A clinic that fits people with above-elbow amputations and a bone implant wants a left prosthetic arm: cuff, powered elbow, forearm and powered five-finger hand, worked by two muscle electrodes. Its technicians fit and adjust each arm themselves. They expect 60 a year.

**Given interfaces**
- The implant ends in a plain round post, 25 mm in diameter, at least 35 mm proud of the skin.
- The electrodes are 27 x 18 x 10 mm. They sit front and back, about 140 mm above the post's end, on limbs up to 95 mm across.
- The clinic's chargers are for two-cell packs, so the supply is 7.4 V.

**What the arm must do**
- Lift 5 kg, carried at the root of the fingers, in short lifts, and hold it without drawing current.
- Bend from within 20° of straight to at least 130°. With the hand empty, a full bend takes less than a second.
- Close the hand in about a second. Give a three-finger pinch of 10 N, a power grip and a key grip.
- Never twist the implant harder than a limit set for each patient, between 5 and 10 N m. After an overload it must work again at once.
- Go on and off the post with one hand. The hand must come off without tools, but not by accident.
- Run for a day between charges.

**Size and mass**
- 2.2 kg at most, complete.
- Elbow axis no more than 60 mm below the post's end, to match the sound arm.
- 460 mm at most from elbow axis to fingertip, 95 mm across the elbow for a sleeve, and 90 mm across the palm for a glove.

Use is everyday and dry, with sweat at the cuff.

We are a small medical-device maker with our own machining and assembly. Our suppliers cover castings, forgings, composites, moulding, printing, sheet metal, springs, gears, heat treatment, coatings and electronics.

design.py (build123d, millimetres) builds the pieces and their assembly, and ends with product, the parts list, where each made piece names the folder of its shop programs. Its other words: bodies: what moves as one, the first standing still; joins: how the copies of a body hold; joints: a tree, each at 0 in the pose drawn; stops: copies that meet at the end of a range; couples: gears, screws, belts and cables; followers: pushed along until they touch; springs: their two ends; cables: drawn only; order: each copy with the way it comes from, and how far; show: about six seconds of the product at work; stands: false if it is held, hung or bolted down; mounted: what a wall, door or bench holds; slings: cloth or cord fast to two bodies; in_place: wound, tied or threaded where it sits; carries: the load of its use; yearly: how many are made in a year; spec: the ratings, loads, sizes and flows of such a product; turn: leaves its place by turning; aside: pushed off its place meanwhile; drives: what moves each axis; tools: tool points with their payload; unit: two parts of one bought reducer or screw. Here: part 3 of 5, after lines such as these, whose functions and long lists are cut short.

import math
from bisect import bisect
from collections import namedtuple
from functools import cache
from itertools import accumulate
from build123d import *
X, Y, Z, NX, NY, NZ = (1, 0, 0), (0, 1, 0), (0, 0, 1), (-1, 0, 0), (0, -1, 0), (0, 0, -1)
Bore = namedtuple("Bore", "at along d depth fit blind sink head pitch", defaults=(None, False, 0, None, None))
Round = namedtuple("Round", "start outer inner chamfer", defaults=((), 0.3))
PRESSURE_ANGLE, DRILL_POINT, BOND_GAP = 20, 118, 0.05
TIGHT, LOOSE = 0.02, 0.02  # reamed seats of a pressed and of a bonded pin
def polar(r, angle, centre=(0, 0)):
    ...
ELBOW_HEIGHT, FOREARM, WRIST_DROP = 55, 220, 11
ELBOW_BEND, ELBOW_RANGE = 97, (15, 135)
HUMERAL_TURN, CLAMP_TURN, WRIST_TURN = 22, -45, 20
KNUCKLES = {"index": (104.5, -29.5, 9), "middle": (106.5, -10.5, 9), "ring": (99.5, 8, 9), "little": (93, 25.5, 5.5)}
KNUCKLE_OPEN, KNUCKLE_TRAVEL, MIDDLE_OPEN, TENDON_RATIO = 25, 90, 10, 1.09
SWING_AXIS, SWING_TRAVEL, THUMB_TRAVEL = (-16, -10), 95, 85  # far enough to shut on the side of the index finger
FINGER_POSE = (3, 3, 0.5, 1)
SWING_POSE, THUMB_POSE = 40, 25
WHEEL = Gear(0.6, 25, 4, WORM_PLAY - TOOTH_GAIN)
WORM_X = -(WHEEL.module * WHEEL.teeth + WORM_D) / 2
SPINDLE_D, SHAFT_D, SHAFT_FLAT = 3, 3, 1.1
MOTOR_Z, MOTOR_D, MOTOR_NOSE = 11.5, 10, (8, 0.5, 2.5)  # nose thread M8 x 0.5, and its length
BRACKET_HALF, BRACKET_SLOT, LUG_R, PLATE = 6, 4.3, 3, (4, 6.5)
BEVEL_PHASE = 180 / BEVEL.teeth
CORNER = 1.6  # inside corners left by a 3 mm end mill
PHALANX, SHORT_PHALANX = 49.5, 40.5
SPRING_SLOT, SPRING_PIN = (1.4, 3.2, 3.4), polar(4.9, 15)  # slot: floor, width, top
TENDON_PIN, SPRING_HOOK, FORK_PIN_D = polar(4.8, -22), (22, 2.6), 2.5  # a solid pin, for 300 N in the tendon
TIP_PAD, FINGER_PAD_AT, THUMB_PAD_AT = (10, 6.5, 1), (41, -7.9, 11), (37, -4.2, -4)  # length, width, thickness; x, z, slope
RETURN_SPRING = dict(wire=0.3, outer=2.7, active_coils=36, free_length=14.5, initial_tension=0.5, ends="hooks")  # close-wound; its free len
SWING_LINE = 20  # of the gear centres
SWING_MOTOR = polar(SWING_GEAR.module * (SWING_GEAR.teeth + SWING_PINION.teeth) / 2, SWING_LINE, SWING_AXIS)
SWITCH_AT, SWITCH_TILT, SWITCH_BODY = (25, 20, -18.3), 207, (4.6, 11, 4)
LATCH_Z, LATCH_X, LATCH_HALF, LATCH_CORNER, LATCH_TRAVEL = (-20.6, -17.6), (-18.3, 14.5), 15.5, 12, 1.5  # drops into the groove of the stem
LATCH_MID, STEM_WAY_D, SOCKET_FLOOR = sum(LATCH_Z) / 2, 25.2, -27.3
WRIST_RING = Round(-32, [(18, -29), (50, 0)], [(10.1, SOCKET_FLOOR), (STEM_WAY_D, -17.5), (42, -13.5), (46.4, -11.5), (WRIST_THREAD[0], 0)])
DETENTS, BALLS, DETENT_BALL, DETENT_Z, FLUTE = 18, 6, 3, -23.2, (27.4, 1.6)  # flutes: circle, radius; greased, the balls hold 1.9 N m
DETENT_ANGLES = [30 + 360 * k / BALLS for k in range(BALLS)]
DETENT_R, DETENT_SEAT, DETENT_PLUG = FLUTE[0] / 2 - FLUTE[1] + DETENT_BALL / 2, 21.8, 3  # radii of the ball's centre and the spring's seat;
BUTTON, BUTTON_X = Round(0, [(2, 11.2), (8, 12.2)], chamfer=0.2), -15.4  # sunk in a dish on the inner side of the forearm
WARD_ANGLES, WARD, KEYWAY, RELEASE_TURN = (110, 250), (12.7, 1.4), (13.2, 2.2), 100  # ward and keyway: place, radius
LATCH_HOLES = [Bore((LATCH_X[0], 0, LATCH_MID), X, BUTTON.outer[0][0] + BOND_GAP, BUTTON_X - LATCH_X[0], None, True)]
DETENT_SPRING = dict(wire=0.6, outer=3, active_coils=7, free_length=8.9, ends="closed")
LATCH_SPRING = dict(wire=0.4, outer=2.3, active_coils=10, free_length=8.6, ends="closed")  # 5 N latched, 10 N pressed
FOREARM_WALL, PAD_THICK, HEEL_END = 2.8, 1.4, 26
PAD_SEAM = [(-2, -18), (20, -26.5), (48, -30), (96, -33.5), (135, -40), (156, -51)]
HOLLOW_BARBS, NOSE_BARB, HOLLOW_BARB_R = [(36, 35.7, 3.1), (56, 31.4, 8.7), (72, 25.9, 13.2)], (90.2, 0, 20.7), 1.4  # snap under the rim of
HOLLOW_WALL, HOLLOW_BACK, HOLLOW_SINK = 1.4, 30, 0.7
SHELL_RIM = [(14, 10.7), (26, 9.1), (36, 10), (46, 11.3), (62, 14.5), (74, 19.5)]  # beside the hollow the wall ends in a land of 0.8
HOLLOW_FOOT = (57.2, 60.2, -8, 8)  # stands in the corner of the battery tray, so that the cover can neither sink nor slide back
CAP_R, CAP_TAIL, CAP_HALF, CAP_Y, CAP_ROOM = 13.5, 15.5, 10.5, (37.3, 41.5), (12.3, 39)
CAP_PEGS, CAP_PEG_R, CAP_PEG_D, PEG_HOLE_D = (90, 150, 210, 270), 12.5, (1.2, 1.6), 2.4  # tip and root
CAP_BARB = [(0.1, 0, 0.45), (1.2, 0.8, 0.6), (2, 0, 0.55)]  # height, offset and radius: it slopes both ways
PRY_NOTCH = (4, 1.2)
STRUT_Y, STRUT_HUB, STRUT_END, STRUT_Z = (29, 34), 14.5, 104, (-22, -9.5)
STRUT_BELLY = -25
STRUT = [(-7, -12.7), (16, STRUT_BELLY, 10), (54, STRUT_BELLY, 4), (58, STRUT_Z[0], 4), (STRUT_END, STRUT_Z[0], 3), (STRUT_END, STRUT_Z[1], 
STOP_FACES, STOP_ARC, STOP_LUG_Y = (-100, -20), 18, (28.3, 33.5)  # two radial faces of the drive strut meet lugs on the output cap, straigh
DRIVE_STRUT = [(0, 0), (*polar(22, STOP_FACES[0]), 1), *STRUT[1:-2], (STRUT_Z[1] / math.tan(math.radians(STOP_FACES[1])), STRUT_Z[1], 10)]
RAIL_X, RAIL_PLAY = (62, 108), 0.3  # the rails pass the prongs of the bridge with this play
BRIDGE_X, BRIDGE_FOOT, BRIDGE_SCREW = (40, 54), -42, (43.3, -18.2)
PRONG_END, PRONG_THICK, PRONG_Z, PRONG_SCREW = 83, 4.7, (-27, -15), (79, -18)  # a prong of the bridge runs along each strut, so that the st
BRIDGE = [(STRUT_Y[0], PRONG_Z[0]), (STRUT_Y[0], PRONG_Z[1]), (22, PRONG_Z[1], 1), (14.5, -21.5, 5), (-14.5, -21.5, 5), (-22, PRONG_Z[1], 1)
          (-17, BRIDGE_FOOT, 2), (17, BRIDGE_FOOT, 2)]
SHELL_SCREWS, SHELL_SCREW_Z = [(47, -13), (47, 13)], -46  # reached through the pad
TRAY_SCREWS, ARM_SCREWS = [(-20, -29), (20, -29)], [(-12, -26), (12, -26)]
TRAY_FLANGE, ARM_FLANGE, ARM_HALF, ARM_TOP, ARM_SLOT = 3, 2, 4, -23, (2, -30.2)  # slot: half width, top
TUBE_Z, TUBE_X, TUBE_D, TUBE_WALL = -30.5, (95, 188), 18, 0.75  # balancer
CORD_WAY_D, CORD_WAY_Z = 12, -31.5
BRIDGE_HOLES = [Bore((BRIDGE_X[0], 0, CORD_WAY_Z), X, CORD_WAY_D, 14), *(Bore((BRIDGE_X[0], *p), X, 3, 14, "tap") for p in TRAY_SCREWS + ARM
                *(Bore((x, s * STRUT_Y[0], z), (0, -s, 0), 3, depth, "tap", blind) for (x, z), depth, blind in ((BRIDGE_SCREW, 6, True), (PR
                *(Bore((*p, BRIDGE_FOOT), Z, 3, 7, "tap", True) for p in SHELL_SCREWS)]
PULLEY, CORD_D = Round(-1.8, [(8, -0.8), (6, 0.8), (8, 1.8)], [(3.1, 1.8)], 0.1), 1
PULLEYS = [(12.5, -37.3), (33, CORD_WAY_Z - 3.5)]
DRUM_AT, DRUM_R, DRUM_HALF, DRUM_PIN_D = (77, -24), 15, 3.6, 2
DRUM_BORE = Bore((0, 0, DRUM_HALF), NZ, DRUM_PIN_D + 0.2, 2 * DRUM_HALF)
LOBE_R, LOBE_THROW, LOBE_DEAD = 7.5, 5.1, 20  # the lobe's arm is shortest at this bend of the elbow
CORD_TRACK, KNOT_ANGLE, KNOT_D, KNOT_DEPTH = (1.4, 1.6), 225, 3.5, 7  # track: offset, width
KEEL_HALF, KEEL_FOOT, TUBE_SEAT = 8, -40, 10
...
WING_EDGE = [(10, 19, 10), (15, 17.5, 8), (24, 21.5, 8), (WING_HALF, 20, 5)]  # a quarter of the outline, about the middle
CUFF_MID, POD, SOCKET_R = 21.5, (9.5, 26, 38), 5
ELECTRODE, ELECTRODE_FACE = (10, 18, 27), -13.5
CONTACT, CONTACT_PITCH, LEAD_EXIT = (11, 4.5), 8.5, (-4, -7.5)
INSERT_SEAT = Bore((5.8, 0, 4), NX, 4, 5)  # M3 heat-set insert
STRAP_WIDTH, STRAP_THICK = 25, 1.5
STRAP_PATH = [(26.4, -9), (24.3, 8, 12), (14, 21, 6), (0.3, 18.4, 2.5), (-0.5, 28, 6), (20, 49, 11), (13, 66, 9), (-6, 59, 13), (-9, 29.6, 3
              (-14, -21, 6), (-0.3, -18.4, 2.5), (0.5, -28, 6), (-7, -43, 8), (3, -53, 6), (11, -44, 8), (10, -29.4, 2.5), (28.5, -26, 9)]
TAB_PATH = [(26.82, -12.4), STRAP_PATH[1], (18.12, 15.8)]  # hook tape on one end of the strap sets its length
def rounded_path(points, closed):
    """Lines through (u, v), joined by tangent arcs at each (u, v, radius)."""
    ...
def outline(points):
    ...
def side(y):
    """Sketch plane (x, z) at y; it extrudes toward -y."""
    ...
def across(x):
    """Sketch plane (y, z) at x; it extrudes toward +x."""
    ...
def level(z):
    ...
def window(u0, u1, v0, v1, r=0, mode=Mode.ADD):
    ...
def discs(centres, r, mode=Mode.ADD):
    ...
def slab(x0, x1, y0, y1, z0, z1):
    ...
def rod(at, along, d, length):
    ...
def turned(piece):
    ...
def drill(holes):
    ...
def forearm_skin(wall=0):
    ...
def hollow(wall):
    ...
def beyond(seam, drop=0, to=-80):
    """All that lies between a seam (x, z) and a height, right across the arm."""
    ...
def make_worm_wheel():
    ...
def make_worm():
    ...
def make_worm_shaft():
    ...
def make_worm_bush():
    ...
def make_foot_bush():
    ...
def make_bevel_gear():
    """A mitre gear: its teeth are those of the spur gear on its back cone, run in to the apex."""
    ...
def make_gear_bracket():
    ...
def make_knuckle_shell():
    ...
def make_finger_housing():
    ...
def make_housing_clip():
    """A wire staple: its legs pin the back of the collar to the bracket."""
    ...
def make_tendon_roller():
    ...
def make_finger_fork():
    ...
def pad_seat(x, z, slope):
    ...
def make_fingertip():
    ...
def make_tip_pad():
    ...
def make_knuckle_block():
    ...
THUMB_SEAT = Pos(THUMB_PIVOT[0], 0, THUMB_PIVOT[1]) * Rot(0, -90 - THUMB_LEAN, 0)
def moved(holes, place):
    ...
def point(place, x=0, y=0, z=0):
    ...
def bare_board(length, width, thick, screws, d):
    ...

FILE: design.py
def make_wrist_latch():
    wards = [polar(WARD[0], a, (-LATCH_TRAVEL, 0)) for a in WARD_ANGLES]
    with BuildPart() as latch:
        with BuildSketch(level(LATCH_Z[0])):
            window(*LATCH_X, -LATCH_HALF, LATCH_HALF, LATCH_CORNER)
            discs([(-LATCH_TRAVEL, 0)], STEM_WAY_D / 2 + 0.2, Mode.SUBTRACT)
            discs(wards, WARD[1])
            fillet([v for v in vertices() if any(abs(math.dist(w, (v.X, v.Y)) - WARD[1]) < 0.01 for w in wards)], 1.3)
        extrude(amount=LATCH_Z[1] - LATCH_Z[0])
        drill(LATCH_HOLES)
    return latch.part


def make_release_button():
    with BuildPart() as button:
        revolve(turned(BUTTON), Axis.Z)
    return button.part

# ======== Forearm
def make_forearm_shell():
    seat = FOREARM + WRIST_RING.outer[0][1]
    with BuildPart() as room:
        add(forearm_skin(FOREARM_WALL))
        add(slab(seat, FOREARM + 9, -40, 40, -50, 30), mode=Mode.SUBTRACT)
        for s in (1, -1):  # rails for the struts
            add(slab(*RAIL_X, s * (STRUT_Y[0] + RAIL_PLAY), s * 45, STRUT_Z[0] - 6, STRUT_Z[1] + 6), mode=Mode.SUBTRACT)
        add([rod((*p, BRIDGE_FOOT), NZ, 10, 15) for p in SHELL_SCREWS], mode=Mode.SUBTRACT)
    with BuildPart() as shell:
        add(forearm_skin())
        add(beyond(PAD_SEAM) - forearm_skin(PAD_THICK), mode=Mode.SUBTRACT)
        add(room.part, mode=Mode.SUBTRACT)
        add(beyond(PAD_SEAM, -0.2) & slab(-5, HEEL_END, -50, 50, -60, 0), mode=Mode.SUBTRACT)
        add(hollow(-HOLLOW_WALL - 0.1), mode=Mode.SUBTRACT)
        add(beyond(SHELL_RIM, to=40), mode=Mode.SUBTRACT)
        with BuildSketch(Plane.XZ):
            Circle(CAP_R + 0.4)
            window(-5, CAP_TAIL + 0.4, -CAP_HALF - 0.4, 40)
        extrude(amount=50, both=True, mode=Mode.SUBTRACT)
        with BuildSketch(across(-1)):
            window(-STRUT_Y[1] - 0.15, STRUT_Y[1] + 0.15, STRUT_Z[0] - 0.1, STRUT_Z[1] + 0.1)
        extrude(amount=STRUT_END + 1.5, mode=Mode.SUBTRACT)
        add(slab(-1, BRIDGE_X[1], -STRUT_Y[1] - 0.15, STRUT_Y[1] + 0.15, STRUT_BELLY - 0.15, STRUT_Z[0]), mode=Mode.SUBTRACT)
        drill([Bore((FOREARM, 0, -WRIST_DROP), NX, 46, FOREARM - seat + 1, head=(50.15, FOREARM - seat)), Bore((PORT_AT[0], -45, PORT_AT[2]), Y, PORT_D + 0.15, 15),
               Bore((FOREARM + LATCH_MID, -30, -WRIST_DROP), Y, BUTTON.outer[-1][0] + 0.6, 10, sink=15),
               *(Bore((*p, SHELL_SCREW_Z - 6), Z, 3.4, 14, head=(6.4, 6)) for p in SHELL_SCREWS)])
    return shell.part


def make_hollow_cover():
    with BuildPart() as cover:
        add(hollow(-HOLLOW_WALL))
        add(forearm_skin(HOLLOW_SINK), mode=Mode.INTERSECT)
        add([slab(-10, CAP_TAIL + 2, -50, 50, -50, 70), slab(-10, HOLLOW_BACK, -STRUT_Y[1] - 0.6, STRUT_Y[1] + 0.6, -50, 70)], mode=Mode.SUBTRACT)
        with Locations(NOSE_BARB, *((x, s * y, z) for x, y, z in HOLLOW_BARBS for s in (1, -1))):
            Sphere(HOLLOW_BARB_R)
        add(slab(*HOLLOW_FOOT, TRAY_Z[1], 0))
        add(hollow(0), mode=Mode.SUBTRACT)
        Sphere(BALL_R + 3, rotation=(0, 0, 180), mode=Mode.SUBTRACT)
        add([slab(0, 60, s * (STRUT_Y[0] - 0.5), s * 45, -30, STRUT_Z[1] + 0.5) for s in (1, -1)], mode=Mode.SUBTRACT)
    return cover.part


def make_underside_pad():
    with BuildPart() as pad:
        add(forearm_skin())
        add(beyond(PAD_SEAM, 0.5), mode=Mode.INTERSECT)
        add(forearm_skin(PAD_THICK), mode=Mode.SUBTRACT)
        add([rod((*p, SHELL_SCREW_Z), NZ, 6.4, 10) for p in SHELL_SCREWS], mode=Mode.SUBTRACT)
    return pad.part


def make_hinge_cap():
    with BuildPart() as peg:  # snaps into the strut
        for height, out, r in CAP_BARB:
            with BuildSketch(side(STRUT_Y[0] + height)):
                discs([(CAP_PEG_R + out, 0)], r)
        loft(ruled=True)
        add(Solid.make_cone(*(d / 2 for d in CAP_PEG_D), CAP_ROOM[1] - STRUT_Y[0], Plane((CAP_PEG_R, STRUT_Y[0], 0), z_dir=Y)))
    with BuildPart() as cap:
        with BuildSketch(side(CAP_Y[1])):
            Circle(CAP_R)
            window(0, CAP_TAIL, -CAP_HALF, CAP_HALF)
            fillet([v for v in vertices() if 1 < v.X < CAP_TAIL - 1], 6)
        extrude(amount=CAP_Y[1] - CAP_Y[0])
        fillet([e for e in faces().sort_by(Axis.Y)[-1].edges() if e.center().X < CAP_TAIL - 0.1], 2.8)
        with BuildSketch(side(CAP_Y[0])):
            Circle(CAP_R)
            window(3.5, CAP_R, -CAP_R, CAP_R, mode=Mode.SUBTRACT)  # way for the cables
        extrude(amount=CAP_Y[0] - STRUT_Y[1])
        with BuildSketch(side(CAP_ROOM[1])):
            Circle(CAP_ROOM[0])
            window(0, CAP_TAIL, -7, 7)
        extrude(amount=CAP_ROOM[1] - STRUT_Y[1], mode=Mode.SUBTRACT)
        add(slab(-CAP_R, 0, -PRY_NOTCH[0] / 2, PRY_NOTCH[0] / 2, STRUT_Y[1], STRUT_Y[1] + PRY_NOTCH[1]), mode=Mode.SUBTRACT)
        add([Rot(0, a, 0) * peg.part for a in CAP_PEGS])
    return cap.part


def strut(s, blade, holes):
    with BuildPart() as plate:
        with BuildSketch(side(s * STRUT_Y[1])):
            Circle(STRUT_HUB)
            add(outline(blade))
            if blade is DRIVE_STRUT:
                fillet([v for v in vertices() if v.Y < -1 and abs(math.hypot(v.X, v.Y) - STRUT_HUB) < 0.01], CORNER)
        extrude(amount=s * (STRUT_Y[1] - STRUT_Y[0]))
        drill(holes + STRUT_HOLES[s] + BARB_SEATS[s])
    return plate.part


def make_drive_strut():
    return strut(1, DRIVE_STRUT, DRIVE_STRUT_HOLES)


def make_idle_strut():
    return strut(-1, STRUT, [Bore((0, -STRUT_Y[1], 0), Y, IDLE_BEARING_D - 0.01, 5)])


def make_bridge():
    with BuildPart() as bridge:
        with BuildSketch(across(BRIDGE_X[0])):
            add(outline(BRIDGE))
        extrude(amount=BRIDGE_X[1] - BRIDGE_X[0])
        with BuildSketch(across(BRIDGE_X[1])):
            for s in (1, -1):
                window(s * (STRUT_Y[0] - PRONG_THICK), s * STRUT_Y[0], *PRONG_Z)
        extrude(amount=PRONG_END - BRIDGE_X[1])
        drill(BRIDGE_HOLES)
    return bridge.part


ARM_HOLES = [Bore((x, ARM_HALF, z), NY, 3 - TIGHT, 2 * ARM_HALF, "ream") for x, z in PULLEYS]
ARM_SCREW_HOLES = [Bore((BRIDGE_X[0], *p), NX, 3.4, ARM_FLANGE) for p in ARM_SCREWS]


def make_pulley_arm():
    (x0, z0), (x1, z1) = PULLEYS
    with BuildPart() as arm:
        with BuildSketch(Plane.XZ):
            discs([(x0, z0)], 3.2)
            add(outline([(x0, z0 - 3.2), (BRIDGE_X[0], BRIDGE_FOOT), (BRIDGE_X[0], ARM_SLOT[1]), (x1 - 4, ARM_SLOT[1]), (x0, z0 + 2)]))
        extrude(amount=ARM_HALF, both=True)
        with BuildSketch(across(BRIDGE_X[0])):
            add(outline([(-16, ARM_TOP, 2), (-16, -30, 2), (-5, BRIDGE_FOOT), (5, BRIDGE_FOOT), (16, -30, 2), (16, ARM_TOP, 2)]))
        extrude(amount=-ARM_FLANGE)
        add(slab(0, BRIDGE_X[0], -ARM_SLOT[0], ARM_SLOT[0], BRIDGE_FOOT - 1, ARM_SLOT[1]), mode=Mode.SUBTRACT)
        drill(ARM_HOLES + ARM_SCREW_HOLES)
    return arm.part


def make_cord_pulley():
    with BuildPart() as pulley:
        revolve(turned(PULLEY), Axis.Z)
    return pulley.part


def make_balancer_cam():
    offset, width = CORD_TRACK
    tracks = (((0, 0), DRUM_R, -offset), ((LOBE_THROW, 0), LOBE_R, offset))
    with BuildPart() as cam:
        for (centre, r, z), top in zip(tracks, (offset - width / 2, DRUM_HALF)):
            with BuildSketch(level(-DRUM_HALF)):
                discs([centre], r + CORD_D)
            extrude(amount=top + DRUM_HALF)
        for centre, r, z in tracks:
            with BuildSketch(level(z)):
                discs([centre], r + 2 * CORD_D)
                discs([centre], r - CORD_D / 2, Mode.SUBTRACT)
            extrude(amount=width / 2, both=True, mode=Mode.SUBTRACT)
            knot = polar(r - KNOT_DEPTH, KNOT_ANGLE, centre)
            drill([Bore((*knot, -DRUM_HALF), Z, KNOT_D, 2 * DRUM_HALF), Bore((*knot, z), (*polar(1, KNOT_ANGLE), 0), CORD_D + 0.3, KNOT_DEPTH)])
        drill([DRUM_BORE])
    return cam.part


def make_balancer_piston():
    with BuildPart() as piston:
        revolve(turned(PISTON), Axis.Z)
        drill([NUT_POCKET])
    return piston.part


def tube(outer, inner, length):
    with BuildPart() as piece:
        with BuildSketch():
            Circle(outer / 2)
            Circle(inner / 2, mode=Mode.SUBTRACT)
        extrude(amount=length)
    return piece.part


def make_balancer_tube():
    return tube(TUBE_D, TUBE_D - 2 * TUBE_WALL, TUBE_X[1] - TUBE_X[0])


CORD_RATE = math.radians(BALL_R - CORD_GROOVE[1] + CORD_D / 2)  # mm of cord for each degree of the elbow
DRUM_RATIO, PISTON_RATE = math.degrees(CORD_RATE / DRUM_R), BALANCER_STROKE / (ELBOW_RANGE[1] - ELBOW_RANGE[0])  # the piston's mean rate
BALANCER_FITTED = BALANCER_SHORTEST + PISTON_RATE * (ELBOW_BEND - ELBOW_RANGE[0])
DETENT_FITTED = DETENT_SEAT - DETENT_R - math.sqrt(DETENT_BALL**2 - (DETENT_SPRING["outer"] - 2 * DETENT_SPRING["wire"]) ** 2) / 2
LATCH_FITTED = DETENT_SEAT - LATCH_X[1]
SPRING_ENDS = [Vector(SPRING_PIN[0], 0, SPRING_PIN[1]), Vector(point(Rot(0, MIDDLE_OPEN, 0), SPRING_HOOK[0], 0, SPRING_HOOK[1]))]
RETURN_FITTED = (SPRING_ENDS[1] - SPRING_ENDS[0]).length - 1


def coil(spring, length):
    return tube(spring["outer"], spring["outer"] - 2 * spring["wire"], length)


def make_balancer_spring():
    return coil(BALANCER_SPRING, BALANCER_FITTED)


def make_detent_spring():
    return coil(DETENT_SPRING, DETENT_FITTED)


def make_latch_spring():
    return coil(LATCH_SPRING, LATCH_FITTED)


def make_return_spring():
    return coil(RETURN_SPRING, RETURN_FITTED)


TRAY_MID = BATTERY_X + BATTERY[0] / 2


def make_battery_tray():
    half, end = BATTERY[1] / 2 + 2, TRAY_MID + ELBOW_BOARD[0] / 2
    with BuildPart() as tray:
        with BuildSketch(level(TRAY_Z[0])):
            window(BRIDGE_X[1], end, -half, half)
        extrude(amount=7)
        add([rod((x, 0, TUBE_Z), X, TUBE_D + 4.4, TUBE_SEAT) for x in (TUBE_X[0] - 2, TRAY_MID)])
        with BuildSketch(level(TRAY_Z[1])):
            window(BRIDGE_X[1] + TRAY_FLANGE, end - 1.7, 1.7 - half, half - 1.7)
        extrude(amount=7, mode=Mode.SUBTRACT)
        with BuildSketch(across(BRIDGE_X[1])):
            window(-24, 24, TRAY_SCREWS[0][1] - 4, TRAY_Z[1], 3)
            discs(TRAY_SCREWS, 1.7, Mode.SUBTRACT)
        extrude(amount=TRAY_FLANGE)
        add(slab(BRIDGE_X[1], TUBE_X[0], -KEEL_HALF, KEEL_HALF, KEEL_FOOT, TRAY_Z[1]))
        with BuildSketch(level(KEEL_FOOT)):
            with Locations((DRUM_AT[0], 0)):
                Rectangle(2 * (DRUM_R + CORD_D + 0.5), 2 * DRUM_HALF + 1.2)
        extrude(amount=-KEEL_FOOT, mode=Mode.SUBTRACT)
        drill([Bore((BRIDGE_X[1], 0, CORD_WAY_Z), X, CORD_WAY_D, 7), Bore((TUBE_X[0], 0, TUBE_Z), NX, PISTON.outer[0][0], 3), Bore((TUBE_X[0], 0, TUBE_Z), X, TUBE_D + 0.2, end), DRUM_PIN_HOLE])
        posts = [(TRAY_MID + x, y) for x, y in ELBOW_BOARD_SCREWS]
        with BuildSketch(level(TRAY_Z[1])):
            discs(posts, 2.7)
        extrude(amount=ELBOW_BOARD_Z - TRAY_Z[1])
        drill([Bore((*p, ELBOW_BOARD_Z), NZ, 1.7, 7) for p in posts])
    return tray.part


def make_elbow_board():
    return bare_board(*ELBOW_BOARD, ELBOW_BOARD_SCREWS, 2.7)


# ======== Elbow
def make_elbow_frame():
    with BuildPart() as frame:
        with BuildSketch(side(FRAME_Y[1])):
            Circle(FRAME_R)
            window(-FRAME_R, FRAME_R, 0, FRAME_R)
            Circle(OUTPUT_CAP.inner[0][0] / 2, mode=Mode.SUBTRACT)
        extrude(amount=FRAME_Y[1] - FRAME_Y[0])
        add([rod((0, SPLINE_Z[1], 0), NY, REDUCER_D, 10), rod((0, OUTPUT_CAP.start, 0), Y, REDUCER_D, 10)], mode=Mode.SUBTRACT)
        with BuildSketch(level(FRAME_R)):
            Circle(RING_NECK_R)
            Circle(KEEPER_TIP_R - KEEPER_ROOM, mode=Mode.SUBTRACT)
        extrude(amount=-(KEEPER_PLAY + KEEPER_D + KEEPER_ROOM), mode=Mode.SUBTRACT)
        drill(FRAME_HOLES)
    return frame.part


def make_output_cap():
    straight, bent = (90 - bend - face for bend, face in zip(ELBOW_RANGE, STOP_FACES))
    with BuildPart() as cap:
        revolve(turned(OUTPUT_CAP), Axis.Z)
        with BuildSketch(level(STOP_LUG_Y[0])):
            Circle(FRAME_R)
            for first in (straight, bent - STOP_ARC):
                add(outline([polar(r, first + a) for r, a in ((STRUT_HUB, 0), (REDUCER_D / 2, 0), (REDUCER_D / 2, STOP_ARC), (STRUT_HUB, STOP_ARC))]), mode=Mode.SUBTRACT)
        extrude(amount=STOP_LUG_Y[1] - STOP_LUG_Y[0], mode=Mode.SUBTRACT)
        drill(OUTPUT_CAP_HOLES)
    return cap.part


def make_output_hub():
    with BuildPart() as hub:
        revolve(turned(OUTPUT_HUB), Axis.Z)
        drill(OUTPUT_HUB_HOLES)
    return hub.part


def make_hub_spacer():
    with BuildPart() as spacer:
        revolve(turned(HUB_SPACER), Axis.Z)
    return spacer.part


def make_motor_housing():
    with BuildPart() as housing:
        revolve(turned(MOTOR_HOUSING), Axis.Z)
        drill(MOTOR_HOUSING_HOLES)
    return housing.part


def make_brake_cap():
    with BuildPart() as cap:
        revolve(turned(BRAKE_CAP), Axis.Z)
        drill(BRAKE_CAP_HOLES)
    return cap.part


def make_rotor_shaft():
    with BuildPart() as shaft:
        revolve(turned(ROTOR_SHAFT), Axis.Z)
        add([slab(height, 6, -6, 6, z0, z1) for height, z0, z1 in ROTOR_FLATS], mode=Mode.SUBTRACT)
    return shaft.part


def ball_body(wall):
    r, neck = BALL_R - wall, BALL_NECK[0] - wall
    with BuildPart() as ball:
        with BuildSketch(Plane.YZ):
            with BuildLine():
                shoulder = (neck, math.sqrt(r**2 - neck**2))
                ThreePointArc((0, -r), polar(r, -30), shoulder)
                Polyline(shoulder, (neck, BALL_NECK[1] + wall), (0, BALL_NECK[1] + wall), (0, -r))
            make_face()
        revolve(axis=Axis.Z)
    return ball.part


ANCHOR_PLACE = Rot(0, ANCHOR_ANGLE, 0) * Location(across(ANCHOR_SEAT))
BAR_HOLES = [*(Bore((s * ANCHOR_SCREW_Y, 0, ANCHOR_BAR[2]), NZ, 1.8, ANCHOR_BAR[2]) for s in (1, -1)), Bore((0, 0, ANCHOR_BAR[2]), NZ, 1.2, ANCHOR_BAR[2])]
BALL_COVER_HOLES = moved([Bore((s * ANCHOR_SCREW_Y, 0, 0), NZ, 1.25, 6) for s in (1, -1)] + [Bore((0, 0, 0), NZ, 3.2, 3)], ANCHOR_PLACE)  # the middle one takes the knot


def ball_cover(s):
    outside, inside, mid_wall = ball_body(0), ball_body(BALL_WALL), ball_body(BALL_WALL / 2)
    with BuildPart() as cover:
        add(outside)
        add(inside, mode=Mode.SUBTRACT)
        add(rod((s * FRAME_R, *BALL_SCREW), (s, 0, 0), 9, 10) & mid_wall)
        add(rod((0, -40, 0), Y, 2 * BALL_EYE, 80), mode=Mode.SUBTRACT)
        for width, r0, r1, mode in ((CORD_RIB, FRAME_R + 0.1, BALL_R - BALL_WALL / 3, Mode.ADD), (CORD_GROOVE[0], BALL_R - CORD_GROOVE[1], BALL_R + 1, Mode.SUBTRACT)):
            with BuildSketch(Plane.XZ):
                Circle(r1)
                Circle(r0, mode=Mode.SUBTRACT)
                window(-40, 40, 0, 40, mode=Mode.SUBTRACT)
            extrude(amount=width / 2, both=True, mode=mode)
        add(slab(s * 0.1, s * 40, -40, 40, -40, 40), mode=Mode.INTERSECT)
        drill([Bore((s * (BALL_SCREW_SEAT + 6), *BALL_SCREW), (-s, 0, 0), 3.4, 12, head=(6.2, 6))])
    return cover.part


def make_front_ball_cover():
    half = ball_cover(1)
    long, wide, thick = ANCHOR_BAR
    with BuildPart() as cover:
        add(half)
        with BuildSketch(Plane(ANCHOR_PLACE).offset(0.5)):
            RectangleRounded(long + 2, wide + 3, 2)
        extrude(amount=FRAME_R - ANCHOR_SEAT - 0.2)
        with BuildSketch(Plane(ANCHOR_PLACE)):
            Rectangle(long + 0.4, wide + 0.4)
        extrude(amount=thick, mode=Mode.SUBTRACT)
        drill([Bore((BALL_R, *RELEASE_EYE), NX, 3, 10), *BALL_COVER_HOLES])
    return cover.part


def make_rear_ball_cover():
    return ball_cover(-1)


def make_cord_bar():
    with BuildPart() as bar:
        with BuildSketch():
            RectangleRounded(*ANCHOR_BAR[:2], 1)
        extrude(amount=ANCHOR_BAR[2])
        drill(BAR_HOLES)
    return bar.part


# ======== Upper arm
def make_turntable():
    with BuildPart() as table:
        revolve(turned(TURNTABLE), Axis.Z)
        with BuildSketch(level(FRAME_R)):
            window(-LEAD_GROOVE[0] / 2, LEAD_GROOVE[0] / 2, *LEAD_GROOVE[1:3], CORNER)
        extrude(amount=LEAD_GROOVE[3], mode=Mode.SUBTRACT)
        add(rod((0, 0, WEB_Z[1]), Z, FRICTION_WELL_D, JOURNAL_TOP - WEB_Z[1]), mode=Mode.SUBTRACT)
        with BuildSketch(level(JOURNAL_TOP)):
            for s in (1, -1):
                window(s * JOURNAL_FLATS / 2, s * FRAME_R, -FRAME_R, FRAME_R)
        extrude(amount=-FLATS_DEPTH, mode=Mode.SUBTRACT)
        drill(TURNTABLE_HOLES)
    return table.part


def make_journal_bush():
    with BuildPart() as bush:
        revolve(turned(JOURNAL_BUSH), Axis.Z)
    return bush.part


def make_pressure_washer():
    outside, bore, thick = FRICTION_WASHER
    with BuildPart() as washer:
        with BuildSketch():
            Circle(outside / 2)
            Circle(bore / 2, mode=Mode.SUBTRACT)
            for s in (1, -1):
                window(s * (JOURNAL_FLATS / 2 + 0.1), s * (bore / 2 + 1), -bore / 4, bore / 4)
        extrude(amount=thick)
    return washer.part


def make_elbow_ring():
    with BuildPart() as ring:
        revolve(turned(ELBOW_RING), Axis.Z)
        drill(ELBOW_RING_HOLES)
    return ring.part


def make_friction_washer():
    return tube(*FRICTION_WASHER)


def make_friction_plate():
    inside, outside, gap = FRICTION_RIM
    washer = JOURNAL_TOP - FRICTION_Z
    with BuildPart() as plate:
        with BuildSketch(level(FRICTION_THICK)):
            Circle(outside / 2)
            window(0, STOP_LUG[0], -STOP_LUG[1] / 2, STOP_LUG[1] / 2, 0.5)
        extrude(amount=washer + gap - FRICTION_THICK)
        add(rod((0, 0, 0), Z, inside, washer + FRICTION_SPRING[3]), mode=Mode.SUBTRACT)
        add(rod((0, 0, 0), Z, FRICTION_HUB_D, FRICTION_THICK))
        drill(FRICTION_HOLES)
    return plate.part


def make_lead_spool():
    with BuildPart() as spool:
        revolve(turned(SPOOL), Axis.Z)
        add(rod((*SPOUT_AT, 0), NZ, SPOUT_D - 0.2, 9.5))  # the spout keys it and lines the way down
        add(rod((*SPOUT_AT, SPOOL.outer[1][1]), NZ, RIBBON[0] + 0.3, 15), mode=Mode.SUBTRACT)
    return spool.part


def make_lead_liner():
    outside, high = LINER_D - 2 * BOND_GAP, ANCHOR_Z[1] - ANCHOR_Z[0]
    with BuildPart() as liner:
        add(rod((0, 0, 0), Z, outside, high))
        with BuildSketch():  # its tail covers the duct to the cuff socket
            SlotCenterPoint((LEAD_R / 2, 0), (LEAD_R, 0), LEAD_DUCT[0] - 0.3)
        extrude(amount=LINER_WALL)
        add([rod((0, 0, 0), Z, outside - 2 * LINER_WALL, high), slab(0, LEAD_R, -1.5, 1.5, LINER_WALL, high)], mode=Mode.SUBTRACT)
    return liner.part


def adapter_blank():
    with BuildPart() as adapter:
        with BuildSketch(Plane.XZ):
            with BuildLine():
                Spline(*ADAPTER_DOME, tangents=DOME_ENDS)
                Polyline(ADAPTER_DOME[-1], *ADAPTER_SECTION, (ADAPTER_R, ADAPTER_Z), ADAPTER_DOME[0])
            make_face()
        revolve(axis=Axis.Z)
    return adapter.part

def make_adapter():
    blank = adapter_blank()
    with BuildPart() as adapter:
        add(blank)
        with BuildSketch(level(ANCHOR_Z[0])):
            SlotCenterPoint(polar(LEAD_R / 2, LEAD_TURN), LEAD_HOLE, LEAD_DUCT[0])
        extrude(amount=LEAD_DUCT[1], mode=Mode.SUBTRACT)
        drill([*ADAPTER_HOLES, *SKIRT_HOLES, Bore((*LEAD_HOLE, CLAMP_FLOOR), NZ, LEAD_HOLE_D, 12)])
    return adapter.part


def clamp_blank():
    x, z = BOLT_AT
    with BuildPart() as clamp:
        with BuildSketch(Plane.XZ):
            discs([BOLT_AT], BOSS_R)
            window(0, x, z - BOSS_R, z + BOSS_R)
        extrude(amount=CLAMP_R - 2, both=True)
        with BuildSketch():
            Circle(CLAMP_R)
            window(0, 2 * x, -EAR_HALF, EAR_HALF)
            fillet([v for v in vertices() if 0 < v.X < CLAMP_R], EAR_BLEND)
        extrude(amount=CLAMP_TOP, mode=Mode.INTERSECT)
        with BuildSketch(level(ANCHOR_Z[1])):
            Circle(CLAMP_R)
        extrude(amount=CLAMP_TOP - ANCHOR_Z[1])
        add(rod((0, 0, CLAMP_FLOOR), Z, SLEEVE_D, 30), mode=Mode.SUBTRACT)
    return clamp.part


def make_clamp_housing():
    blank = clamp_blank()
    with BuildPart() as clamp:
        add(blank)
        add(slab(SLIT_END, 40, -SLIT / 2, SLIT / 2, 0, RING_TOP), mode=Mode.SUBTRACT)
        add(slab(RELIEF_END, 40, -20, 20, CLAMP_FLOOR, CLAMP_FLOOR + RELIEF_SLIT), mode=Mode.SUBTRACT)  # frees the jaws from the floor
        drill(CLAMP_HOLES)
    return clamp.part


def make_clamp_sleeve():
    with BuildPart() as sleeve:
        revolve(turned(SLEEVE), Axis.Z)
        add(slab(0, SLEEVE_D, -SLIT / 2, SLIT / 2, 0, RING_TOP), mode=Mode.SUBTRACT)
        drill(SLEEVE_HOLES)
    return sleeve.part


def make_top_ring():
    with BuildPart() as ring:
        revolve(turned(TOP_RING), Axis.Z)
        add(slab(0, 30, -RING_SLIT / 2, RING_SLIT / 2, 0, RING_TOP), mode=Mode.SUBTRACT)
        drill(TOP_RING_HOLES)
    return ring.part


def make_cam_washer():
    with BuildPart() as washer:
        revolve(turned(CAM_WASHER), Axis.Z)
    return washer.part


def make_barrel_pin():
    with BuildPart() as pin:
        revolve(turned(BARREL_PIN), Axis.Z)
        drill(BARREL_PIN_HOLES)
    return pin.part


LEVER_HOLES = [Bore((*LEVER_PIVOT, LEVER_HALF), NZ, 8, 2 * LEVER_HALF, "ream")]


def make_clamp_lever():
    with BuildPart() as lever:
        with BuildSketch():
            discs([CAM_AT], CAM_R)
            add(outline(LEVER_BACK + LEVER_FACE))
        extrude(amount=3 * LEVER_HALF, both=True)
        with BuildSketch(Plane.XZ):
            add(outline(LEVER_SIDE))
            window(LEVER_SLOT_END, 50, -LEVER_SLOT / 2, LEVER_SLOT / 2, 2.6, Mode.SUBTRACT)
        extrude(amount=-40, mode=Mode.INTERSECT)
        drill(LEVER_HOLES)
    return lever.part


# ======== Cuff
def make_electrode_carrier():
    quarter = WING_EDGE
    edge = quarter + [(y, -z, r) for y, z, r in quarter[::-1]]
    deep, wide, high = ELECTRODE
    with BuildPart() as pod:
        with Locations((WING_X[0] + POD[0] / 2 - 0.5, POD_Y, CUFF_MID)):
            Box(*POD)
        fillet([e for e in edges() if e.center().X > WING_X[0]], 5)
    with BuildPart() as carrier:
        with BuildSketch():
            with BuildLine():
                arcs = [ThreePointArc((WING_X[1] + t, POD_Y - WING_HALF - 1), (WING_X[0] + t, POD_Y), (WING_X[1] + t, POD_Y + WING_HALF + 1)) for t in (-WING_THICK / 2, WING_THICK / 2)]
                for end in (0, 1):
                    Line(arcs[0] @ end, arcs[1] @ end)
            make_face()
        extrude(amount=2 * CUFF_MID)
        with BuildSketch(Plane.YZ):
            with Locations((POD_Y, CUFF_MID)):
                add(outline(edge + [(-y, -z, r) for y, z, r in edge]))
                with GridLocations(2 * SLOT_Y, 0, 2, 1):
                    RectangleRounded(STRAP_THICK + 1, STRAP_WIDTH + 1, 0.8, mode=Mode.SUBTRACT)
        extrude(amount=-20, mode=Mode.INTERSECT)
        add(pod.part)
        with BuildSketch(Plane.XZ):
            add(outline([(0, 0), (SOCKET_R, 0, 1), (SOCKET_R, 28, 4), (0, 28)]))
        revolve(axis=Axis.Z)
        add([rod((WING_X[0] + 2, POD_Y, CUFF_MID), Z, 3, POD[2] / 2 + 5), rod(INSERT_SEAT.at, NX, 7, 4)])
        with BuildSketch(across(ELECTRODE_FACE)):
            with Locations((POD_Y, CUFF_MID)):
                RectangleRounded(wide + 0.2, high + 0.2, 4.1)
        extrude(amount=deep, mode=Mode.SUBTRACT)
        drill([Bore((0, 0, 0), Z, 5.2, CLAMP_TOP + ROD_LENGTH - CARRIER_Z), Bore((*LEAD_EXIT, 0), Z, 2.5, 12), INSERT_SEAT])
    return carrier.part


def make_strap():
    with BuildPart() as strap:
        with BuildSketch(Plane((*STRAP_PATH[0], 0), x_dir=Z, z_dir=Vector(*STRAP_PATH[1][:2]) - Vector(*STRAP_PATH[0]))):
            Rectangle(STRAP_WIDTH, STRAP_THICK)
        sweep(path=Wire(rounded_path(STRAP_PATH, True)))
    return strap.part


def make_strap_tab():
    with BuildPart() as tab:
        with BuildSketch(Plane((*TAB_PATH[0], 0), x_dir=Z, z_dir=Vector(*TAB_PATH[1][:2]) - Vector(*TAB_PATH[0]))):
            with Locations((0, STRAP_THICK)):
                Rectangle(STRAP_WIDTH, STRAP_THICK)
        sweep(path=Wire(rounded_path(TAB_PATH, False)))
    return tab.part


# ======== Bought parts
def plain(start, outer, inner=(), chamfer=0, holes=()):
    with BuildPart() as piece:
        revolve(turned(Round(start, outer, inner, chamfer)), Axis.Z)
        drill(holes)
    return piece.part


CAP_HEAD = {1.6: (3, 1.5), 2: (3.8, 1.5), 2.5: (4.5, 2), 3: (5.5, 2.5), 4: (7, 3), 5: (8.5, 4)}  # ISO 4762: head, key
BUTTON_HEAD = {2.5: (4.7, 1.4, 1.5), 3: (5.7, 1.65, 2)}  # ISO 7380: head, height, key
SUNK_KEY = {2: 1.3, 3: 2, 4: 2.5}  # ISO 10642


def screw(d, length, head, key, socket):
    top = head[-1][1]
    with BuildPart() as piece:
        with BuildSketch(Plane.XZ):
            add(outline([(0, -length), (0.38 * d, -length), (d / 2, 0.12 * d - length), *head, (0, top)]))
        revolve(axis=Axis.Z)
        with BuildSketch(level(top)):
            RegularPolygon(key / 2, 6, major_radius=False)
        extrude(amount=-socket, mode=Mode.SUBTRACT)
    return piece.part


@cache
def cap_screw(d, length):
    head, key = CAP_HEAD[d]
    return screw(d, length, [(d / 2, 0), (head / 2, 0), (head / 2, d, d / 10)], key, 0.55 * d)


@cache
def button_screw(d, length):
    head, high, key = BUTTON_HEAD[d]
    return screw(d, length, [(d / 2, 0), (head / 2, 0), (head / 2, 0.2 * high), (0.32 * head, high, 1)], key, 0.6 * high)


@cache
def pan_screw(d, length):
    return screw(d, length, [(d / 2, 0), (0.95 * d, 0), (0.95 * d, 0.82 * d, 0.35 * d)], 0.7 * d, 0.45 * d)


@cache
def sunk_screw(d, length):
    return screw(d, length, [(d / 2, -0.62 * d), (1.12 * d, 0)], SUNK_KEY[d], 0.44 * d)


@cache
def set_screw(d, length):
    return screw(d, length, [(d / 2, 0)], d / 2, 0.6 * d)


@cache
def dog_screw():
    """ISO 4028, M3 x 10."""
    shank = set_screw(3, 8.5)
    with BuildPart() as piece:
        add([shank, rod((0, 0, -10), Z, 2, 2)])
    return piece.part


def lock_nut():
    """ISO 10511, M3."""
    with BuildPart() as nut:
        with BuildSketch():
            RegularPolygon(5.5 / 2, 6, major_radius=False)
        extrude(amount=2.4)
        add(Solid.make_cone(2.6, 2.2, 1.6, level(2.4)))
        drill([Bore((0, 0, 0), Z, 3, 4)])
    return nut.part


def eyelet(d, bore, length, r):
    """A bush whose mouths are rounded."""
    with BuildPart() as piece:
        revolve(Plane.XZ * outline([(d / 2, 0), (d / 2, length), (bore / 2, length, r), (bore / 2, 0, r)]), Axis.Z)
    return piece.part


@cache
def dowel(d, length):
    return plain(0, [(d, length)], chamfer=d / 10)


BEARINGS = {"683": (3, 4.3, 7, 3), "684": (4, 5.6, 9, 4), "6801": (12, 14.9, IDLE_BEARING_D, 5), "6805": (25, 28.8, 37, 7)}  # bore, inner ring, outside, width


def diamond_pin(d, length, head, head_d, land, width):
    """A locating pin whose head bears on two lands only, toward +y and -y."""
    blank, shoulder = plain(0, [(head_d, head), (d, length)], chamfer=d / 10), math.sqrt(d**2 - land**2) / 2
    with BuildPart() as pin:
        add(blank)
        with BuildSketch():
            for s in (1, -1):
                add(outline([(s * width / 2, 0), (s * land / 2, shoulder), (s * land / 2, d), (s * d, d), (s * d, -d), (s * land / 2, -d), (s * land / 2, -shoulder)]))
        extrude(amount=head, mode=Mode.SUBTRACT)
    return pin.part


@cache
def inner_ring(name):
    bore, ring, _, width = BEARINGS[name]
    return plain(0, [(ring, width)], [(bore, width)], 0.15)


@cache
def outer_ring(name):
    _, ring, outside, width = BEARINGS[name]
    return plain(0, [(outside, width)], [(ring + 0.1, width)], 0.3)


@cache
def gearmotor(length):
    d, _, nose = MOTOR_NOSE
    return plain(-length, [(MOTOR_D, 0), (d, nose)], holes=[Bore((0, 0, nose), NZ, SHAFT_D + 0.06, nose + 4)])


@cache
def gearmotor_shaft(reach, flat):
    with BuildPart() as shaft:
        revolve(turned(Round(-3.95, [(SHAFT_D, reach)], chamfer=0.2)), Axis.Z)
        add(slab(SHAFT_FLAT, SHAFT_D, -SHAFT_D, SHAFT_D, reach - flat, reach), mode=Mode.SUBTRACT)
    return shaft.part


def d_hub(d, bore, flat, z0, z1):
    with BuildPart() as hub:
        with BuildSketch(level(z0)):
            Circle(d / 2)
            Circle(bore / 2, mode=Mode.SUBTRACT)
            window(flat, bore / 2, -bore / 2, bore / 2)
        extrude(amount=z1 - z0)
    return hub.part


@cache
def disc_spring(outside, bore, thick, high):
    with BuildPart() as spring:
        with BuildSketch(Plane.XZ):
            add(outline([(outside / 2, 0), (outside / 2, thick), (bore / 2, high), (bore / 2, high - thick)]))
        revolve(axis=Axis.Z)
    return spring.part


def snap_ring():
    """A light spiral ring for a 37 mm bore; its two turns are drawn as one."""
    with BuildPart() as ring:
        with BuildSketch():
            Circle(OUTPUT_CAP.inner[2][0] / 2)
            Circle(OUTPUT_CAP.inner[2][0] / 2 - 2.3, mode=Mode.SUBTRACT)
            window(0, 20, -2.5, 2.5, mode=Mode.SUBTRACT)
        extrude(amount=-0.8)
    return ring.part


@cache
def cuff_rod():
    """A close-wound spring; its coils are drawn as rings where they stand free."""
    first, last, r = RING_TOP - CLAMP_TOP, CARRIER_Z - CLAMP_TOP, ROD_D / 2
    with BuildPart() as strand:
        with BuildSketch(Plane.XZ):
            with BuildLine():
                for z in range(first, last, ROD_WIRE):
                    ThreePointArc((r - ROD_RIB, z), (r, z + ROD_WIRE / 2), (r - ROD_RIB, z + ROD_WIRE))
                Polyline((r - ROD_RIB, last), (r, last), (r, ROD_LENGTH), (r - ROD_WIRE, ROD_LENGTH), (r - ROD_WIRE, 0), (r, 0), (r, first), (r - ROD_RIB, first))
            make_face()
        revolve(axis=Axis.Z)
    return strand.part


def electrode():
    deep, wide, high = ELECTRODE
    with BuildPart() as case:
        with BuildSketch(Plane.YZ):
            RectangleRounded(wide, high, 4)
        extrude(amount=deep)
        fillet(faces().sort_by(Axis.X)[0].edges(), 1)
        with BuildSketch(Plane.YZ):
            with GridLocations(0, CONTACT_PITCH, 1, 3):
                RectangleRounded(*CONTACT, 1.5)
        extrude(amount=0.5, mode=Mode.SUBTRACT)
    return case.part


def electrode_contact():
    with BuildPart() as contact:
        with BuildSketch(Plane.YZ):
            RectangleRounded(*CONTACT, 1.5)
        extrude(amount=0.5, both=True)
    return contact.part


def brick(length, width, height, r):
    with BuildPart() as piece:
        Box(length, width, height, align=(Align.CENTER, Align.CENTER, Align.MIN))
        fillet(edges().filter_by(Axis.X), r)
    return piece.part


def slide_switch():
    with BuildPart() as switch:
        Box(*SWITCH_BODY, align=(Align.CENTER, Align.CENTER, Align.MAX))
        add(slab(-1.4, 1.4, 0, 3.2, 0, 2.4))
    return switch.part


# ======== Where the links stand
def at(place, position=(0, 0, 0), axis=Z):
    """A place in a link's frame, with its z along axis."""
    return place * Location(Plane(position, z_dir=axis))


def cross_pin(place, xz, d, length):
    return at(place, (xz[0], -length / 2, xz[1]), Y) * dowel(d, length)


def seated(place, hole):
    """Where the screw of a hole bears."""
    depth = hole.head[1] if hole.head else 0
    return at(place, Vector(hole.at) + Vector(hole.along) * depth, -Vector(hole.along))


ALONG_X = Location(Plane.YZ)
FORE = Pos(0, 0, ELBOW_HEIGHT) * Rot(0, 0, 180)
BALL = FORE * Rot(0, ELBOW_BEND - 90, 0)
DRIVE, OUTPUT = BALL * Rot(-90, 0, 0), FORE * Rot(-90, 0, 0)
UPPER = BALL * Rot(0, 0, HUMERAL_TURN)
CLAMP = UPPER * Rot(0, 0, CLAMP_TURN)
CARRIERS = [UPPER * Rot(0, 0, a) * Pos(RING_HOLE_CIRCLE / 2, 0, CARRIER_Z) * Rot(0, 0, CARRIER_TURN) for a in (0, 180)]
WRIST = FORE * Pos(FOREARM, 0, -WRIST_DROP)
HAND = WRIST * Rot(-WRIST_TURN, 0, 0)
SOCKET, STEM = WRIST * ALONG_X, HAND * ALONG_X
CRADLE = HAND * Pos(0, *SWING_AXIS) * Rot(90 + SWING_POSE, 0, 0)
SWING, PINION = (HAND * Pos(0, *centre) * ALONG_X * Rot(0, 0, SWING_LINE) for centre in (SWING_AXIS, SWING_MOTOR))
DIGITS = [*KNUCKLES, "thumb"]
LENGTHS = [SHORT_PHALANX if name == "little" else PHALANX for name in DIGITS]
CURLS = [*FINGER_POSE, THUMB_POSE]
BLOCKS = [*(HAND * Pos(k) for k in KNUCKLES.values()), CRADLE * THUMB_SEAT]
BARRELS = [block * Rot(0, KNUCKLE_OPEN + curl, 0) for block, curl in zip(BLOCKS, CURLS)]
WORMS = [barrel * Pos(WORM_X, 0, 0) * Rot(0, 0, WHEEL.teeth * curl) for barrel, curl in zip(BARRELS, CURLS)]
WORM_SHAFTS = [worm * Rot(0, 0, BEVEL_PHASE) for worm in WORMS]
MOTORS = [barrel * Location(Plane((PLATE[1], 0, MOTOR_Z), x_dir=NZ, z_dir=NX)) for barrel in BARRELS]
MOTOR_SHAFTS = [motor * Rot(0, 0, -WHEEL.teeth * curl) for motor, curl in zip(MOTORS, CURLS)]
TONGUES = [barrel * Pos(length, 0, MOTOR_Z) for barrel, length in zip(BARRELS, LENGTHS)]
FORKS = [*(tongue * Rot(0, MIDDLE_OPEN + TENDON_RATIO * curl, 0) for tongue, curl in zip(TONGUES, FINGER_POSE)), TONGUES[4] * Rot(0, MIDDLE_OPEN, 0)]
HOOKS = [(Vector(point(tongue, SPRING_PIN[0], 0, SPRING_PIN[1])), Vector(point(link, SPRING_HOOK[0], 0, SPRING_HOOK[1]))) for tongue, link in zip(TONGUES, FORKS[:4])]
PADS = [link * pad_seat(*(FINGER_PAD_AT if name in KNUCKLES else THUMB_PAD_AT)) for name, link in zip(DIGITS, FORKS)]
PLUNGERS = [SOCKET * Rot(0, 0, a) * Pos(0, 0, DETENT_Z) * ALONG_X for a in DETENT_ANGLES]
PISTON_X = TUBE_X[0] + BALANCER_FITTED
STUD_X = PISTON_X + STUD_OUT - STUD_HALF
DRUM_TURN = 90 + DRUM_RATIO * (ELBOW_BEND - LOBE_DEAD)
DRUM = FORE * Pos(DRUM_AT[0], 0, DRUM_AT[1]) * Rot(90, 0, 0) * Rot(0, 0, DRUM_TURN)

if __name__ == "__main__":
    block, wheel, bracket, bush, worm, worm_shaft, bevel = make_knuckle_block(), make_worm_wheel(), make_gear_bracket(), make_worm_bush(), make_worm(), make_worm_shaft(), make_bevel_gear()
    shell, housing, clip, roller, finger_fork, fingertip = make_knuckle_shell(), make_finger_housing(), make_housing_clip(), make_tendon_roller(), make_finger_fork(), make_fingertip()
    carrier, pulley, friction_washer, return_spring, detent_spring = make_electrode_carrier(), make_cord_pulley(), make_friction_washer(), make_return_spring(), make_detent_spring()
    tip_pad, foot_bush = make_tip_pad(), make_foot_bush()
    assembly = Compound(children=[
        CLAMP * make_clamp_housing(),  # Clamp housing-1
        CLAMP * make_clamp_sleeve(),  # Clamp sleeve-1
        CLAMP * Pos(0, 0, BOLT_AT[1]) * make_clamp_lever(),  # Clamp lever-1
        CLAMP * Pos(*LEVER_PIVOT, BOLT_AT[1]) * make_barrel_pin(),  # Barrel pin-1
        at(CLAMP, (BOLT_AT[0], EAR_HALF, BOLT_AT[1]), Y) * make_cam_washer(),  # Cam washer-1
        seated(CLAMP, CLAMP_HOLES[-1]) * cap_screw(5, 30),  # Adjusting screw-1
        seated(CLAMP, LOCK_HOLE) * set_screw(3, 6),  # Lock screw-1
        CLAMP * make_top_ring(),  # Top ring-1
        *[CLAMP * Rot(0, 0, a) * at(Pos(), (SLEEVE_D / 2 + 8.7, 0, RING_SCREW_Z), X) * dog_screw() for a in RING_SCREW_ANGLES],  # Ring set screw
        *[CLAMP * Pos(*polar(RING_HOLE_CIRCLE / 2, a), CLAMP_TOP) * cuff_rod() for a in ROD_ANGLES],  # Cuff rod
        *[CLAMP * Rot(0, 0, a) * at(Pos(), (RING_HOLE_CIRCLE / 2 + 5.5, 0, RING_SCREW_Z), X) * set_screw(3, 3) for a in ROD_ANGLES],  # Rod set screw
        *[seated(place, INSERT_SEAT) * plain(-3, [(INSERT_SEAT.d, 0)], [(3, 0)]) for place in CARRIERS],  # Carrier insert
        *[at(place, (5.5, 0, INSERT_SEAT.at[2]), X) * set_screw(3, 3) for place in CARRIERS],  # Rod set screw
        *[place * carrier for place in CARRIERS],  # Electrode carrier
        *[place * Pos(ELECTRODE_FACE, POD_Y, CUFF_MID) * electrode() for place in CARRIERS],  # Electrode
        *[place * Pos(ELECTRODE_FACE, POD_Y, CUFF_MID + k * CONTACT_PITCH) * electrode_contact() for place in CARRIERS for k in (-1, 0, 1)],  # Electrode contact
        UPPER * Pos(0, 0, CARRIER_Z + CUFF_MID) * make_strap(),  # Strap-1
        UPPER * Pos(0, 0, CARRIER_Z + CUFF_MID) * make_strap_tab(),  # Strap tab-1
        CLAMP * make_adapter(),  # Adapter-1
        CLAMP * Pos(*LEAD_HOLE, CUFF_SOCKET_TOP) * plain(CUFF_SOCKET_Z - CUFF_SOCKET_TOP, [(LEAD_HOLE_D - BOND_GAP, 0)], holes=[Bore((0, 0, 0), NZ, 5, 4)]),  # Cuff socket-1
        CLAMP * Pos(*LEAD_HOLE, CUFF_SOCKET_TOP) * plain(-4, [(5, 0), (6.5, 3.5)]),  # Cuff plug-1
        *[seated(CLAMP, h) * sunk_screw(3, 8) for h in ADAPTER_HOLES if h.sink],  # Anchor screw
        *[CLAMP * Pos(*p, ANCHOR_Z[0]) * dowel(3, 8) for p in CLAMP_DOWELS],  # Anchor dowel
        *[seated(CLAMP, h) * sunk_screw(3, 6) for h in SKIRT_HOLES],  # Skirt screw
        CLAMP * Rot(0, 0, LEAD_TURN) * Pos(0, 0, ANCHOR_Z[0]) * make_lead_liner(),  # Lead liner-1
        BALL * Pos(0, 0, SPOOL_Z) * make_lead_spool(),  # Lead spool-1
        UPPER * make_elbow_ring(),  # Elbow ring-1
        UPPER * Pos(-STOP_R, 0, WEB_Z[0]) * dowel(STOP_PIN_D, 8),  # Stop pin-1
        *[UPPER * Rot(0, 0, a) * Pos(KEEPER_TIP_R, 0, KEEPER_Z) * ALONG_X * dowel(KEEPER_D, KEEPER_LENGTH) for a in KEEPER_ANGLES],  # Keeper pin
        *[BALL * Pos(0, 0, z) * friction_washer for z in (WEB_Z[0] - FRICTION_WASHER[2], WEB_Z[1])],  # Friction washer
        BALL * Pos(0, 0, FRICTION_Z) * make_friction_plate(),  # Friction plate-1
        BALL * Pos(0, 0, JOURNAL_TOP - FRICTION_WASHER[2]) * make_pressure_washer(),  # Pressure washer-1
        BALL * Pos(0, 0, JOURNAL_TOP) * disc_spring(*FRICTION_SPRING),  # Friction spring-1
        seated(BALL * Pos(0, 0, FRICTION_Z), FRICTION_HOLES[0]) * cap_screw(*FRICTION_SCREW),  # Friction screw-1
        *[BALL * Pos(*p, FRICTION_DOWEL_Z) * dowel(4, 10) for p in FRICTION_DOWELS],  # Friction dowel
        BALL * make_journal_bush(),  # Journal bush-1
        BALL * make_turntable(),  # Turntable-1
        *[seated(BALL, h) * sunk_screw(4, 10) for h in TURNTABLE_HOLES if h.sink],  # Turntable screw
        BALL * make_elbow_frame(),  # Elbow frame-1
        BALL * make_front_ball_cover(),  # Front ball cover-1
        BALL * make_rear_ball_cover(),  # Rear ball cover-1
        *[at(BALL, (s * BALL_SCREW_SEAT, *BALL_SCREW), (s, 0, 0)) * button_screw(3, 8) for s in (1, -1)],  # Ball cover screw
        BALL * ANCHOR_PLACE * make_cord_bar(),  # Cord bar-1
        *[seated(BALL * ANCHOR_PLACE, h) * pan_screw(1.6, 8) for h in BAR_HOLES[:2]],  # Cord bar screw
        DRIVE * make_output_cap(),  # Output cap-1
        DRIVE * make_motor_housing(),  # Motor housing-1
        DRIVE * make_brake_cap(),  # Brake cap-1
        *[at(DRIVE, (*p, BRAKE_CAP.outer[-2][1]), NZ) * cap_screw(3, 35) for p in CASE_SCREWS],  # Case screw
        DRIVE * plain(SPLINE_Z[0], [(REDUCER_D - 0.02, SPLINE_Z[1])], [(36, SPLINE_Z[1])], 0.3, [Bore((*p, SPLINE_Z[0]), Z, 3.4, 6) for p in CASE_SCREWS]),  # Circular spline-1
        OUTPUT * plain(SPLINE_Z[0] + 0.3, [(35.8, CUP_END - 1), (23, CUP_END)], [(34.8, CUP_END - 5), (CUP_BORE, CUP_END)], 0, CUP_HOLES),  # Flexspline-1
        DRIVE * d_hub(34.7, 8, *ROTOR_FLATS[1]),  # Wave generator-1
        DRIVE * plain(-14.5, [(37.96, -4.5)], [(24.6, -4.5)], 0.5),  # Elbow stator-1
        DRIVE * plain(-13, [(24, -6)], [(16, -6)], 0.3),  # Elbow rotor-1
        DRIVE * make_rotor_shaft(),  # Rotor shaft-1
        *[DRIVE * Pos(0, 0, z) * outer_ring("684") for z in (MOTOR_HOUSING.inner[0][1], CUP_END)],  # Rotor bearing outer
        *[DRIVE * Pos(0, 0, z) * inner_ring("684") for z in (MOTOR_HOUSING.inner[0][1], CUP_END)],  # Rotor bearing inner

        DRIVE * plain(BRAKE_Z[0], [(28, BRAKE_Z[1])], [(12, BRAKE_Z[1])], 0.3, BRAKE_HOLES),  # Brake body-1
        DRIVE * d_hub(11.8, 4.03, *ROTOR_FLATS[0]),  # Brake hub-1
        *[seated(DRIVE, h) * cap_screw(2, 8) for h in BRAKE_HOLES],  # Brake screw
        OUTPUT * make_output_hub(),  # Output hub-1
        OUTPUT * Pos(*HUB_DOWEL, CUP_END - DIAMOND[0]) * Rot(0, 0, HUB_DOWEL_ANGLE) * diamond_pin(HUB_DOWEL_D, HUB_DOWEL_LENGTH, *DIAMOND),  # Hub dowel-1
        OUTPUT * make_hub_spacer(),  # Hub spacer-1
        DRIVE * Pos(0, 0, BEARING_Y[0]) * snap_ring(),  # Bearing snap ring-1
        DRIVE * Pos(0, 0, BEARING_Y[0]) * outer_ring("6805"),  # Main bearing outer-1
        OUTPUT * Pos(0, 0, BEARING_Y[0]) * inner_ring("6805"),  # Main bearing inner-1
        OUTPUT * Pos(0, 0, -STRUT_Y[1]) * outer_ring("6801"),  # Idle bearing outer-1
        DRIVE * Pos(0, 0, -STRUT_Y[1]) * inner_ring("6801"),  # Idle bearing inner-1
        DRIVE * Pos(0, 0, BRAKE_CAP.start) * tube(15, 12.05, 2),  # Angle magnet-1
        DRIVE * Pos(0, 0, BRAKE_CAP.start) * eyelet(8.95, 8.1, 9.3, 0.4),  # Trunnion cable bush-1
        FORE * Pos(12, -STRUT_Y[1], 0) * Rot(90, 0, 0) * brick(7, 5, 1.6, 0.3),  # Angle sensor-1
        FORE * make_drive_strut(),  # Drive strut-1
        FORE * make_idle_strut(),  # Idle strut-1
        *[seated(FORE, h) * cap_screw(4, 20) for h in DRIVE_STRUT_HOLES if not h.fit],  # Hub screw
        FORE * make_bridge(),  # Bridge-1
        *[seated(FORE, h) * sunk_screw(3, 10) for s in (1, -1) for h in STRUT_HOLES[s] if h.sink],  # Strut screw
        FORE * make_pulley_arm(),  # Pulley arm-1
        *[at(FORE, (BRIDGE_X[0] - ARM_FLANGE, *p), NX) * button_screw(3, 8) for p in ARM_SCREWS],  # Arm screw
        *[at(FORE, (x, 0, z), Y) * pulley for x, z in PULLEYS],  # Cord pulley
        *[cross_pin(FORE, p, 3, 8) for p in PULLEYS],  # Pulley pin
        at(FORE, (TUBE_X[0], 0, TUBE_Z), X) * make_balancer_tube(),  # Balancer tube-1
        at(FORE, (TUBE_X[0], 0, TUBE_Z), X) * make_balancer_spring(),  # Balancer spring-1
        at(FORE, (PISTON_X, 0, TUBE_Z), X) * make_balancer_piston(),  # Balancer piston-1
